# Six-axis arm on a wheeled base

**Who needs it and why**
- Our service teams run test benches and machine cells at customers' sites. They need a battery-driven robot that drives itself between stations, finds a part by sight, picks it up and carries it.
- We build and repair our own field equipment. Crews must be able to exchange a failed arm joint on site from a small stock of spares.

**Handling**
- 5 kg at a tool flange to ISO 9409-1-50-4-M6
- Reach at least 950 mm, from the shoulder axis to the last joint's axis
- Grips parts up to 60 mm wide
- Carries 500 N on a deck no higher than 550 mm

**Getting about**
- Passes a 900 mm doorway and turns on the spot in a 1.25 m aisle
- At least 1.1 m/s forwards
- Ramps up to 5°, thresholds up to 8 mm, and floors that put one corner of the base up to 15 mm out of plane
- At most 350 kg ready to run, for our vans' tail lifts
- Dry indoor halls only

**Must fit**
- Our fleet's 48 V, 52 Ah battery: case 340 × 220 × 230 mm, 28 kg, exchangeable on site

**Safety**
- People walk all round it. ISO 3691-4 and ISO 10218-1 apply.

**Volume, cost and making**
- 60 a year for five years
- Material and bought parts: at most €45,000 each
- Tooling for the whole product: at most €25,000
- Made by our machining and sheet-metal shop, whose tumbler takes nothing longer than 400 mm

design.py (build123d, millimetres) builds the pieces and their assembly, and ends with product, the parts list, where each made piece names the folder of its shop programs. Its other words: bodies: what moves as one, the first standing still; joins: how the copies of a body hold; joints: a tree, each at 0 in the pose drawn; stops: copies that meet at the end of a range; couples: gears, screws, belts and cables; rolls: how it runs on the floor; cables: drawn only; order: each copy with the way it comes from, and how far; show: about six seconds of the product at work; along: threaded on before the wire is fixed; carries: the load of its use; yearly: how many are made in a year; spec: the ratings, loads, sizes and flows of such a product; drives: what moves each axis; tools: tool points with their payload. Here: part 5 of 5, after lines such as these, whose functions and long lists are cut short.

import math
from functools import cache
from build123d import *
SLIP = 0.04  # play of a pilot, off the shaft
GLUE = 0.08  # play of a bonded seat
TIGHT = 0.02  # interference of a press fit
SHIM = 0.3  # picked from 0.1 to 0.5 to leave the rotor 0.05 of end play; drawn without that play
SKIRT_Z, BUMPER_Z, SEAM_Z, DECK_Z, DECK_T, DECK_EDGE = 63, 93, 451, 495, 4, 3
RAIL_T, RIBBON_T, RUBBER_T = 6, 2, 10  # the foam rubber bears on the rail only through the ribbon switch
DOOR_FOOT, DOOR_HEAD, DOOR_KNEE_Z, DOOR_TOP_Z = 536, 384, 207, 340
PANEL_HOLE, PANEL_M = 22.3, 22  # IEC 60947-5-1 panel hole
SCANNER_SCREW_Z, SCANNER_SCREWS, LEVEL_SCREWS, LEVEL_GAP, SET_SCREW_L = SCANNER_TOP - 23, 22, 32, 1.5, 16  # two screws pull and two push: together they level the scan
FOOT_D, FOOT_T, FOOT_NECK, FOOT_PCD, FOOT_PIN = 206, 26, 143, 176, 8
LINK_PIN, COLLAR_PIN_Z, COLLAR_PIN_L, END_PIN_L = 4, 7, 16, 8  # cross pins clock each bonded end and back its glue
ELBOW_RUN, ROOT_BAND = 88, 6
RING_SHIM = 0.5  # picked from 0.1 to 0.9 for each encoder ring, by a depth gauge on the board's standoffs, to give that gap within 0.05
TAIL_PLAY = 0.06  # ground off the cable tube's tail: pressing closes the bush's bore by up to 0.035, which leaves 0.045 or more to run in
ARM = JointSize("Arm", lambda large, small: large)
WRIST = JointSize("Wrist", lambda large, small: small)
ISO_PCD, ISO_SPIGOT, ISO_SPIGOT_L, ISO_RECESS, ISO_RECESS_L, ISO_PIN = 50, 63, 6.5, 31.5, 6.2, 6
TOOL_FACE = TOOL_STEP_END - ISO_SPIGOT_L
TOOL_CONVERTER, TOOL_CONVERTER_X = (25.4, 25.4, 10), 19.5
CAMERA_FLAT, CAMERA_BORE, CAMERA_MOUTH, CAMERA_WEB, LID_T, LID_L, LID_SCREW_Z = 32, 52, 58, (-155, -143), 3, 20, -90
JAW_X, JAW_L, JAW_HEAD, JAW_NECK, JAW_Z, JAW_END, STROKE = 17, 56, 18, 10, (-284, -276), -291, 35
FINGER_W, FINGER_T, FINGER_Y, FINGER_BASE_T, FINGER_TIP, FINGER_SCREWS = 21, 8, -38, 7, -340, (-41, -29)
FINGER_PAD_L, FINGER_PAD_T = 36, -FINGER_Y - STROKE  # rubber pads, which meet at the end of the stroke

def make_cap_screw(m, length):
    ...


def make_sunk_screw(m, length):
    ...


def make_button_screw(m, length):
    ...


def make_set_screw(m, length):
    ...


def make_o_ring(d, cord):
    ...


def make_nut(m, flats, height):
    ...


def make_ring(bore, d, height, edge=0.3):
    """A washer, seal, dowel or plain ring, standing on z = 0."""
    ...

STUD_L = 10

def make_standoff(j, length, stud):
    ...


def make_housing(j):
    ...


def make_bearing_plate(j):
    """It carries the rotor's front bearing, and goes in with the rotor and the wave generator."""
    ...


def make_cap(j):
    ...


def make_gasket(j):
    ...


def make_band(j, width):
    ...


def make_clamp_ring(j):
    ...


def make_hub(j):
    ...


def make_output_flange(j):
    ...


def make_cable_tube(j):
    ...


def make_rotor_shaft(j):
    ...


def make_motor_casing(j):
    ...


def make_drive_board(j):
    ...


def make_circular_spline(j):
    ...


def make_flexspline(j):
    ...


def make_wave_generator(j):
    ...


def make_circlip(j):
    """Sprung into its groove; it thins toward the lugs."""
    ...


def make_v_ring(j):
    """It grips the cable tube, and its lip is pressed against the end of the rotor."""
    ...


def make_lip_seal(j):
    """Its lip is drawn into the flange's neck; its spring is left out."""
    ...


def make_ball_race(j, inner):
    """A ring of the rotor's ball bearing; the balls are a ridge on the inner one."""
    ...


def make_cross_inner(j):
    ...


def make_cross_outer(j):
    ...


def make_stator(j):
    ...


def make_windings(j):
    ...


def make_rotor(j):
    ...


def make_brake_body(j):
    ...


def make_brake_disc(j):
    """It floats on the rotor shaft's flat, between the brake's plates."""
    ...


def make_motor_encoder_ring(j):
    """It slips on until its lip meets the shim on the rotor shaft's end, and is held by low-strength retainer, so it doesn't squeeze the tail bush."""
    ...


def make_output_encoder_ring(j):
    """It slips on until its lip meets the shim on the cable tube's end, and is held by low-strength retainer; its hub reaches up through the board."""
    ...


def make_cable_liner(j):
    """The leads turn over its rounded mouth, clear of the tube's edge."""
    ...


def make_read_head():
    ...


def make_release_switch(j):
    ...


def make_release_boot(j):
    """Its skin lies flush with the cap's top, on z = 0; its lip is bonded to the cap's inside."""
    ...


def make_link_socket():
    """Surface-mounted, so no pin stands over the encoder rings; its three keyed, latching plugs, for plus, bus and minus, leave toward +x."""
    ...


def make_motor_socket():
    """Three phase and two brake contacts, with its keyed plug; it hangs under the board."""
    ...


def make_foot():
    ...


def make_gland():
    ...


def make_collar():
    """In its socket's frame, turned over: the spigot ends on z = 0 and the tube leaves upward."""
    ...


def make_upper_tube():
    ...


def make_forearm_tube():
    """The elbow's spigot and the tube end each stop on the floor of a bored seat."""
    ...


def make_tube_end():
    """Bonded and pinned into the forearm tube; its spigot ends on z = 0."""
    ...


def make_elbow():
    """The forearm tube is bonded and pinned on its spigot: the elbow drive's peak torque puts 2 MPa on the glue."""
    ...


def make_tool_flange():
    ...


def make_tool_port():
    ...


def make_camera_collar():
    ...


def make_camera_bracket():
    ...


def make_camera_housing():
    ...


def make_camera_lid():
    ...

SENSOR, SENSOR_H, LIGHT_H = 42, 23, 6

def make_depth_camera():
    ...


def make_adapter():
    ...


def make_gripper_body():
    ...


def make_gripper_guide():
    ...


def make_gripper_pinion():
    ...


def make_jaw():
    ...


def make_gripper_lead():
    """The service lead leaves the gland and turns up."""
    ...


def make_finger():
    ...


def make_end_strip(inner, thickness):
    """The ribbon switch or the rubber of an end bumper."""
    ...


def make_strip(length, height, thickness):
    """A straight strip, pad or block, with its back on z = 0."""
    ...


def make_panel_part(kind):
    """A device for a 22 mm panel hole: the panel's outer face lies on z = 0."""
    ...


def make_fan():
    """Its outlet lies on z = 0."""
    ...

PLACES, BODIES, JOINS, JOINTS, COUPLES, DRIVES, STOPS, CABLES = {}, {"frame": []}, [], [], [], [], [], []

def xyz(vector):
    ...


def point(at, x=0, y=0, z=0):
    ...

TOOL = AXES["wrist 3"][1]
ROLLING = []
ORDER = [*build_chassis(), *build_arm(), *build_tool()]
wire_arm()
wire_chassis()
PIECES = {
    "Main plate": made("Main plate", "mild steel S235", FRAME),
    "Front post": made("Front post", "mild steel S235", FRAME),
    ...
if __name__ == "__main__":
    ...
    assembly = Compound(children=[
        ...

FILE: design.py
        *[at * make_end_strip(RAIL_T + RIBBON_T, RUBBER_T) for at in PLACES["End bumper"]],  # End bumper
        *[at * make_strip(DOOR_FOOT, BUMPER_Z - SKIRT_Z, RUBBER_T) for at in PLACES["Side bumper"]],  # Side bumper
        *[at * make_end_strip(RAIL_T, RIBBON_T) for at in PLACES["End ribbon switch"]],  # End ribbon switch
        *[at * make_strip(DOOR_FOOT, BUMPER_Z - SKIRT_Z, RIBBON_T) for at in PLACES["Side ribbon switch"]],  # Side ribbon switch
        *[at * make_panel_part("stop") for at in PLACES["Stop button"]],  # Stop button
        *[at * make_panel_part("antenna") for at in PLACES["Antenna"]],  # Antenna
        *[at * make_panel_part("isolator") for at in PLACES["Isolator"]],  # Isolator
        *[at * make_panel_part("socket") for at in PLACES["Charge socket"]],  # Charge socket
        *[at * make_panel_part("lamp") for at in PLACES["Status lamp"]],  # Status lamp
        *[at * make_panel_part("button") for at in PLACES["Reset button"]],  # Reset button
        *[at * make_panel_part("button") for at in PLACES["Brake release button"]],  # Brake release button
        *[at * make_panel_part("speaker") for at in PLACES["Speaker"]],  # Speaker
        *[at * make_nut(PANEL_M, 27, 5) for at in PLACES["Panel nut"]],  # Panel nut
        *[at * make_fan() for at in PLACES["Fan"]],  # Fan
        *[at * make_ring(0, FOOT_PIN, 30, 0.8) for at in PLACES["Dowel pin 8x30"]],  # Dowel pin 8x30
        *[at * make_ring(0, ISO_PIN, 20, 0.6) for at in PLACES["Dowel pin 6x20"]],  # Dowel pin 6x20
        *[at * make_ring(0, LINK_PIN, COLLAR_PIN_L, 0.4) for at in PLACES["Dowel pin 4x16"]],  # Dowel pin 4x16
        *[at * make_ring(0, WRIST.dowel_d, WRIST.dowel_l, 0.4) for at in PLACES["Dowel pin 4x12"]],  # Dowel pin 4x12
        *[at * make_ring(0, LINK_PIN, END_PIN_L, 0.4) for at in PLACES["Dowel pin 4x8"]],  # Dowel pin 4x8
        *[at * make_foot() for at in PLACES["Foot"]],  # Foot
        *[at * make_gland() for at in PLACES["Foot gland"]],  # Foot gland
        *[at * make_housing(ARM) for at in PLACES["Arm housing"]],  # Arm housing
        *[at * make_cap(ARM) for at in PLACES["Arm cap"]],  # Arm cap
        *[at * make_gasket(ARM) for at in PLACES["Arm cap gasket"]],  # Arm cap gasket
        *[at * make_band(ARM, ARM.band) for at in PLACES["Arm seam band"]],  # Arm seam band
        *[at * make_clamp_ring(ARM) for at in PLACES["Arm clamp ring"]],  # Arm clamp ring
        *[at * make_hub(ARM) for at in PLACES["Arm hub"]],  # Arm hub
        *[at * make_output_flange(ARM) for at in PLACES["Arm output flange"]],  # Arm output flange
        *[at * make_cable_tube(ARM) for at in PLACES["Arm cable tube"]],  # Arm cable tube
        *[at * make_ring(ARM.tube_d + SLIP / 2, ARM.bush_d + 2 * TIGHT, ARM.bush_l) for at in PLACES["Arm tail bush"]],  # Arm tail bush
        *[at * make_cable_liner(ARM) for at in PLACES["Arm cable liner"]],  # Arm cable liner
        *[at * make_rotor_shaft(ARM) for at in PLACES["Arm rotor shaft"]],  # Arm rotor shaft
        *[at * make_motor_casing(ARM) for at in PLACES["Arm motor casing"]],  # Arm motor casing
        *[at * make_bearing_plate(ARM) for at in PLACES["Arm bearing plate"]],  # Arm bearing plate
        *[at * make_o_ring(ARM.plate_d, ARM.cord) for at in PLACES["Arm O-ring"]],  # Arm O-ring
        *[at * make_drive_board(ARM) for at in PLACES["Arm drive board"]],  # Arm drive board
        *[at * make_circular_spline(ARM) for at in PLACES["Arm circular spline"]],  # Arm circular spline
        *[at * make_flexspline(ARM) for at in PLACES["Arm flexspline"]],  # Arm flexspline
        *[at * make_wave_generator(ARM) for at in PLACES["Arm wave generator"]],  # Arm wave generator
        *[at * make_circular_spline(ARM) for at in PLACES["Elbow circular spline"]],  # Elbow circular spline
        *[at * make_flexspline(ARM) for at in PLACES["Elbow flexspline"]],  # Elbow flexspline
        *[at * make_wave_generator(ARM) for at in PLACES["Elbow wave generator"]],  # Elbow wave generator
        *[at * make_v_ring(ARM) for at in PLACES["Arm V-ring"]],  # Arm V-ring
        *[at * make_circlip(ARM) for at in PLACES["Arm circlip"]],  # Arm circlip
        *[at * make_ring(ARM.ball_stop, ARM.ball_d - 0.2, SHIM, 0) for at in PLACES["Arm bearing shim"]],  # Arm bearing shim
        *[at * make_cross_inner(ARM) for at in PLACES["Arm crossed roller inner ring"]],  # Arm crossed roller inner ring
        *[at * make_cross_outer(ARM) for at in PLACES["Arm crossed roller outer ring"]],  # Arm crossed roller outer ring
        *[at * make_lip_seal(ARM) for at in PLACES["Arm lip seal"]],  # Arm lip seal
        *[at * make_stator(ARM) for at in PLACES["Arm motor stator"]],  # Arm motor stator
        *[at * make_windings(ARM) for at in PLACES["Arm motor windings"]],  # Arm motor windings
        *[at * make_rotor(ARM) for at in PLACES["Arm motor rotor"]],  # Arm motor rotor
        *[at * make_ball_race(ARM, True) for at in PLACES["Arm rotor bearing inner ring"]],  # Arm rotor bearing inner ring
        *[at * make_ball_race(ARM, False) for at in PLACES["Arm rotor bearing outer ring"]],  # Arm rotor bearing outer ring
        *[at * make_brake_body(ARM) for at in PLACES["Arm brake body"]],  # Arm brake body
        *[at * make_brake_disc(ARM) for at in PLACES["Arm brake disc"]],  # Arm brake disc
        *[at * make_motor_encoder_ring(ARM) for at in PLACES["Arm motor encoder ring"]],  # Arm motor encoder ring
        *[at * make_output_encoder_ring(ARM) for at in PLACES["Arm output encoder ring"]],  # Arm output encoder ring
        *[at * make_ring(ARM.bush_d + 1, ARM.journal, RING_SHIM, 0) for at in PLACES["Arm motor ring shim"]],  # Arm motor ring shim
        *[at * make_ring(ARM.tube_bore, ARM.tube_d - TAIL_PLAY, RING_SHIM, 0) for at in PLACES["Arm output ring shim"]],  # Arm output ring shim
        *[at * make_release_switch(ARM) for at in PLACES["Arm release switch"]],  # Arm release switch
        *[at * make_release_boot(ARM) for at in PLACES["Arm release boot"]],  # Arm release boot
        *[at * make_standoff(ARM, ARM.post_l, STUD_L) for at in PLACES["Arm board standoff"]],  # Arm board standoff
        *[at * make_standoff(ARM, ARM.cap_post_l, 8) for at in PLACES["Arm cap standoff"]],  # Arm cap standoff
        *[at * make_housing(WRIST) for at in PLACES["Wrist housing"]],  # Wrist housing
        *[at * make_cap(WRIST) for at in PLACES["Wrist cap"]],  # Wrist cap
        *[at * make_gasket(WRIST) for at in PLACES["Wrist cap gasket"]],  # Wrist cap gasket
        *[at * make_band(WRIST, WRIST.band) for at in PLACES["Wrist seam band"]],  # Wrist seam band
        *[at * make_clamp_ring(WRIST) for at in PLACES["Wrist clamp ring"]],  # Wrist clamp ring
        *[at * make_hub(WRIST) for at in PLACES["Wrist hub"]],  # Wrist hub
        *[at * make_output_flange(WRIST) for at in PLACES["Wrist output flange"]],  # Wrist output flange
        *[at * make_cable_tube(WRIST) for at in PLACES["Wrist cable tube"]],  # Wrist cable tube
        *[at * make_ring(WRIST.tube_d + SLIP / 2, WRIST.bush_d + 2 * TIGHT, WRIST.bush_l) for at in PLACES["Wrist tail bush"]],  # Wrist tail bush
        *[at * make_cable_liner(WRIST) for at in PLACES["Wrist cable liner"]],  # Wrist cable liner
        *[at * make_rotor_shaft(WRIST) for at in PLACES["Wrist rotor shaft"]],  # Wrist rotor shaft
        *[at * make_motor_casing(WRIST) for at in PLACES["Wrist motor casing"]],  # Wrist motor casing
        *[at * make_bearing_plate(WRIST) for at in PLACES["Wrist bearing plate"]],  # Wrist bearing plate
        *[at * make_o_ring(WRIST.plate_d, WRIST.cord) for at in PLACES["Wrist O-ring"]],  # Wrist O-ring
        *[at * make_drive_board(WRIST) for at in PLACES["Wrist drive board"]],  # Wrist drive board
        *[at * make_circular_spline(WRIST) for at in PLACES["Wrist circular spline"]],  # Wrist circular spline
        *[at * make_flexspline(WRIST) for at in PLACES["Wrist flexspline"]],  # Wrist flexspline
        *[at * make_wave_generator(WRIST) for at in PLACES["Wrist wave generator"]],  # Wrist wave generator
        *[at * make_v_ring(WRIST) for at in PLACES["Wrist V-ring"]],  # Wrist V-ring
        *[at * make_circlip(WRIST) for at in PLACES["Wrist circlip"]],  # Wrist circlip
        *[at * make_ring(WRIST.ball_stop, WRIST.ball_d - 0.2, SHIM, 0) for at in PLACES["Wrist bearing shim"]],  # Wrist bearing shim
        *[at * make_cross_inner(WRIST) for at in PLACES["Wrist crossed roller inner ring"]],  # Wrist crossed roller inner ring
        *[at * make_cross_outer(WRIST) for at in PLACES["Wrist crossed roller outer ring"]],  # Wrist crossed roller outer ring
        *[at * make_lip_seal(WRIST) for at in PLACES["Wrist lip seal"]],  # Wrist lip seal
        *[at * make_stator(WRIST) for at in PLACES["Wrist motor stator"]],  # Wrist motor stator
        *[at * make_windings(WRIST) for at in PLACES["Wrist motor windings"]],  # Wrist motor windings
        *[at * make_rotor(WRIST) for at in PLACES["Wrist motor rotor"]],  # Wrist motor rotor
        *[at * make_ball_race(WRIST, True) for at in PLACES["Wrist rotor bearing inner ring"]],  # Wrist rotor bearing inner ring
        *[at * make_ball_race(WRIST, False) for at in PLACES["Wrist rotor bearing outer ring"]],  # Wrist rotor bearing outer ring
        *[at * make_brake_body(WRIST) for at in PLACES["Wrist brake body"]],  # Wrist brake body
        *[at * make_brake_disc(WRIST) for at in PLACES["Wrist brake disc"]],  # Wrist brake disc
        *[at * make_motor_encoder_ring(WRIST) for at in PLACES["Wrist motor encoder ring"]],  # Wrist motor encoder ring
        *[at * make_output_encoder_ring(WRIST) for at in PLACES["Wrist output encoder ring"]],  # Wrist output encoder ring
        *[at * make_ring(WRIST.bush_d + 1, WRIST.journal, RING_SHIM, 0) for at in PLACES["Wrist motor ring shim"]],  # Wrist motor ring shim
        *[at * make_ring(WRIST.tube_bore, WRIST.tube_d - TAIL_PLAY, RING_SHIM, 0) for at in PLACES["Wrist output ring shim"]],  # Wrist output ring shim
        *[at * make_release_switch(WRIST) for at in PLACES["Wrist release switch"]],  # Wrist release switch
        *[at * make_release_boot(WRIST) for at in PLACES["Wrist release boot"]],  # Wrist release boot
        *[at * make_standoff(WRIST, WRIST.post_l, STUD_L) for at in PLACES["Wrist board standoff"]],  # Wrist board standoff
        *[at * make_standoff(WRIST, WRIST.cap_post_l, 8) for at in PLACES["Wrist cap standoff"]],  # Wrist cap standoff
        *[at * make_read_head() for at in PLACES["Read head"]],  # Read head
        *[at * make_link_socket() for at in PLACES["Link socket"]],  # Link socket
        *[at * make_motor_socket() for at in PLACES["Motor socket"]],  # Motor socket
        *[at * make_collar() for at in PLACES["Collar"]],  # Collar
        *[at * make_upper_tube() for at in PLACES["Upper arm tube"]],  # Upper arm tube
        *[at * make_elbow() for at in PLACES["Elbow"]],  # Elbow
        *[at * make_forearm_tube() for at in PLACES["Forearm tube"]],  # Forearm tube
        *[at * make_band(WRIST, ROOT_BAND) for at in PLACES["Forearm seam band"]],  # Forearm seam band
        *[at * make_tube_end() for at in PLACES["Tube end"]],  # Tube end
        *[at * make_tool_flange() for at in PLACES["Tool flange"]],  # Tool flange
        *[at * make_tool_port() for at in PLACES["Tool port"]],  # Tool port
        *[at * make_strip(*TOOL_CONVERTER) for at in PLACES["Tool converter"]],  # Tool converter
        *[at * make_camera_collar() for at in PLACES["Camera collar"]],  # Camera collar
        *[at * make_camera_bracket() for at in PLACES["Camera bracket"]],  # Camera bracket
        *[at * make_camera_housing() for at in PLACES["Camera housing"]],  # Camera housing
        *[at * make_camera_lid() for at in PLACES["Camera lid"]],  # Camera lid
        *[at * make_depth_camera() for at in PLACES["Depth camera"]],  # Depth camera
        *[at * make_ring(SENSOR + 2, CAMERA_MOUTH - GLUE, LIGHT_H) for at in PLACES["Ring light"]],  # Ring light
        *[at * make_adapter() for at in PLACES["Gripper adapter"]],  # Gripper adapter
        *[at * make_gripper_body() for at in PLACES["Gripper body"]],  # Gripper body
        *[at * make_gripper_guide() for at in PLACES["Gripper guide"]],  # Gripper guide
        *[at * make_jaw() for at in PLACES["Gripper jaw"]],  # Gripper jaw
        *[at * make_gripper_pinion() for at in PLACES["Gripper pinion"]],  # Gripper pinion
        *[at * make_gripper_lead() for at in PLACES["Gripper lead"]],  # Gripper lead
        *[at * make_finger() for at in PLACES["Finger"]],  # Finger
        *[at * make_strip(FINGER_W, FINGER_PAD_L, FINGER_PAD_T) for at in PLACES["Finger pad"]],  # Finger pad
        *[at * make_button_screw(3, 8) for at in PLACES["Button screw M3x8"]],  # Button screw M3x8
        *[at * make_button_screw(4, 10) for at in PLACES["Button screw M4x10"]],  # Button screw M4x10
        *[at * make_cap_screw(3, 10) for at in PLACES["Cap screw M3x10"]],  # Cap screw M3x10
        *[at * make_cap_screw(3, 12) for at in PLACES["Cap screw M3x12"]],  # Cap screw M3x12
        *[at * make_cap_screw(3, 14) for at in PLACES["Cap screw M3x14"]],  # Cap screw M3x14
        *[at * make_cap_screw(3, 16) for at in PLACES["Cap screw M3x16"]],  # Cap screw M3x16
        *[at * make_cap_screw(3, 20) for at in PLACES["Cap screw M3x20"]],  # Cap screw M3x20
        *[at * make_cap_screw(4, 10) for at in PLACES["Cap screw M4x10"]],  # Cap screw M4x10
        *[at * make_cap_screw(4, 20) for at in PLACES["Cap screw M4x20"]],  # Cap screw M4x20
        *[at * make_cap_screw(5, 12) for at in PLACES["Cap screw M5x12"]],  # Cap screw M5x12
        *[at * make_cap_screw(5, 20) for at in PLACES["Cap screw M5x20"]],  # Cap screw M5x20
        *[at * make_cap_screw(5, 25) for at in PLACES["Cap screw M5x25"]],  # Cap screw M5x25
        *[at * make_cap_screw(6, 20) for at in PLACES["Cap screw M6x20"]],  # Cap screw M6x20
        *[at * make_cap_screw(6, 25) for at in PLACES["Cap screw M6x25"]],  # Cap screw M6x25
        *[at * make_cap_screw(6, 30) for at in PLACES["Cap screw M6x30"]],  # Cap screw M6x30
        *[at * make_cap_screw(8, 16) for at in PLACES["Cap screw M8x16"]],  # Cap screw M8x16
        *[at * make_cap_screw(8, 20) for at in PLACES["Cap screw M8x20"]],  # Cap screw M8x20
        *[at * make_cap_screw(8, 25) for at in PLACES["Cap screw M8x25"]],  # Cap screw M8x25
        *[at * make_cap_screw(10, 35) for at in PLACES["Cap screw M10x35"]],  # Cap screw M10x35
        *[at * make_sunk_screw(3, 10) for at in PLACES["Countersunk screw M3x10"]],  # Countersunk screw M3x10
        *[at * make_sunk_screw(3, 12) for at in PLACES["Countersunk screw M3x12"]],  # Countersunk screw M3x12
        *[at * make_sunk_screw(4, 12) for at in PLACES["Countersunk screw M4x12"]],  # Countersunk screw M4x12
        *[at * make_sunk_screw(4, 16) for at in PLACES["Countersunk screw M4x16"]],  # Countersunk screw M4x16
        *[at * make_sunk_screw(10, 25) for at in PLACES["Countersunk screw M10x25"]],  # Countersunk screw M10x25
        *[at * make_set_screw(5, SET_SCREW_L) for at in PLACES["Set screw M5x16"]],  # Set screw M5x16
    ])

product = {
    "name": "Mobile manipulator with six-axis arm, wrist camera and gripper",
    "yearly": 60,
    "pieces": PIECES,
    "bodies": BODIES,
    "joins": JOINS,
    "joints": JOINTS,
    "stops": STOPS,
    "couples": COUPLES,
    "drives": DRIVES,
    "tools": [{"on": "Tool flange-1", "at": xyz(point(TOOL, z=TOOL_FACE)), "payload_kg": 5}],
    "rolls": {"along": [-1, 0, 0], "wheels": ROLLING},  # it also turns on the spot, by the difference of its two drive wheels
    "cables": CABLES,
    "order": ORDER,
    "carries": [{"on": ["Deck-1"], "newtons": 500}],
    "spec": {"grams": 290000, "volts": 48, "mates": [["Tool flange-1", "PCD 50"]]},
    "show": [
        {"move": {"base": 25, "wrist 2": 20, "wrist 3": 60}, "seconds": 0.8},
        {"move": {"shoulder": -30, "elbow": -5, "wrist 1": -35, "wrist 2": 0, "wrist 3": 90}, "seconds": 1},
        {"move": {"near jaw": STROKE}, "seconds": 0.5},
        {"move": {"shoulder": 0, "elbow": 10, "wrist 1": 10}, "seconds": 0.7},
        {"move": {"base": 190, "wrist 3": 0}, "seconds": 1.4},
        {"move": {"roll": 400}, "seconds": 1.2},  # it drives only with the arm over the deck
        {"move": {"shoulder": 5, "elbow": -35, "wrist 1": -30}, "seconds": 0.7},
        {"move": {"near jaw": 0}, "seconds": 0.5},
    ],
}
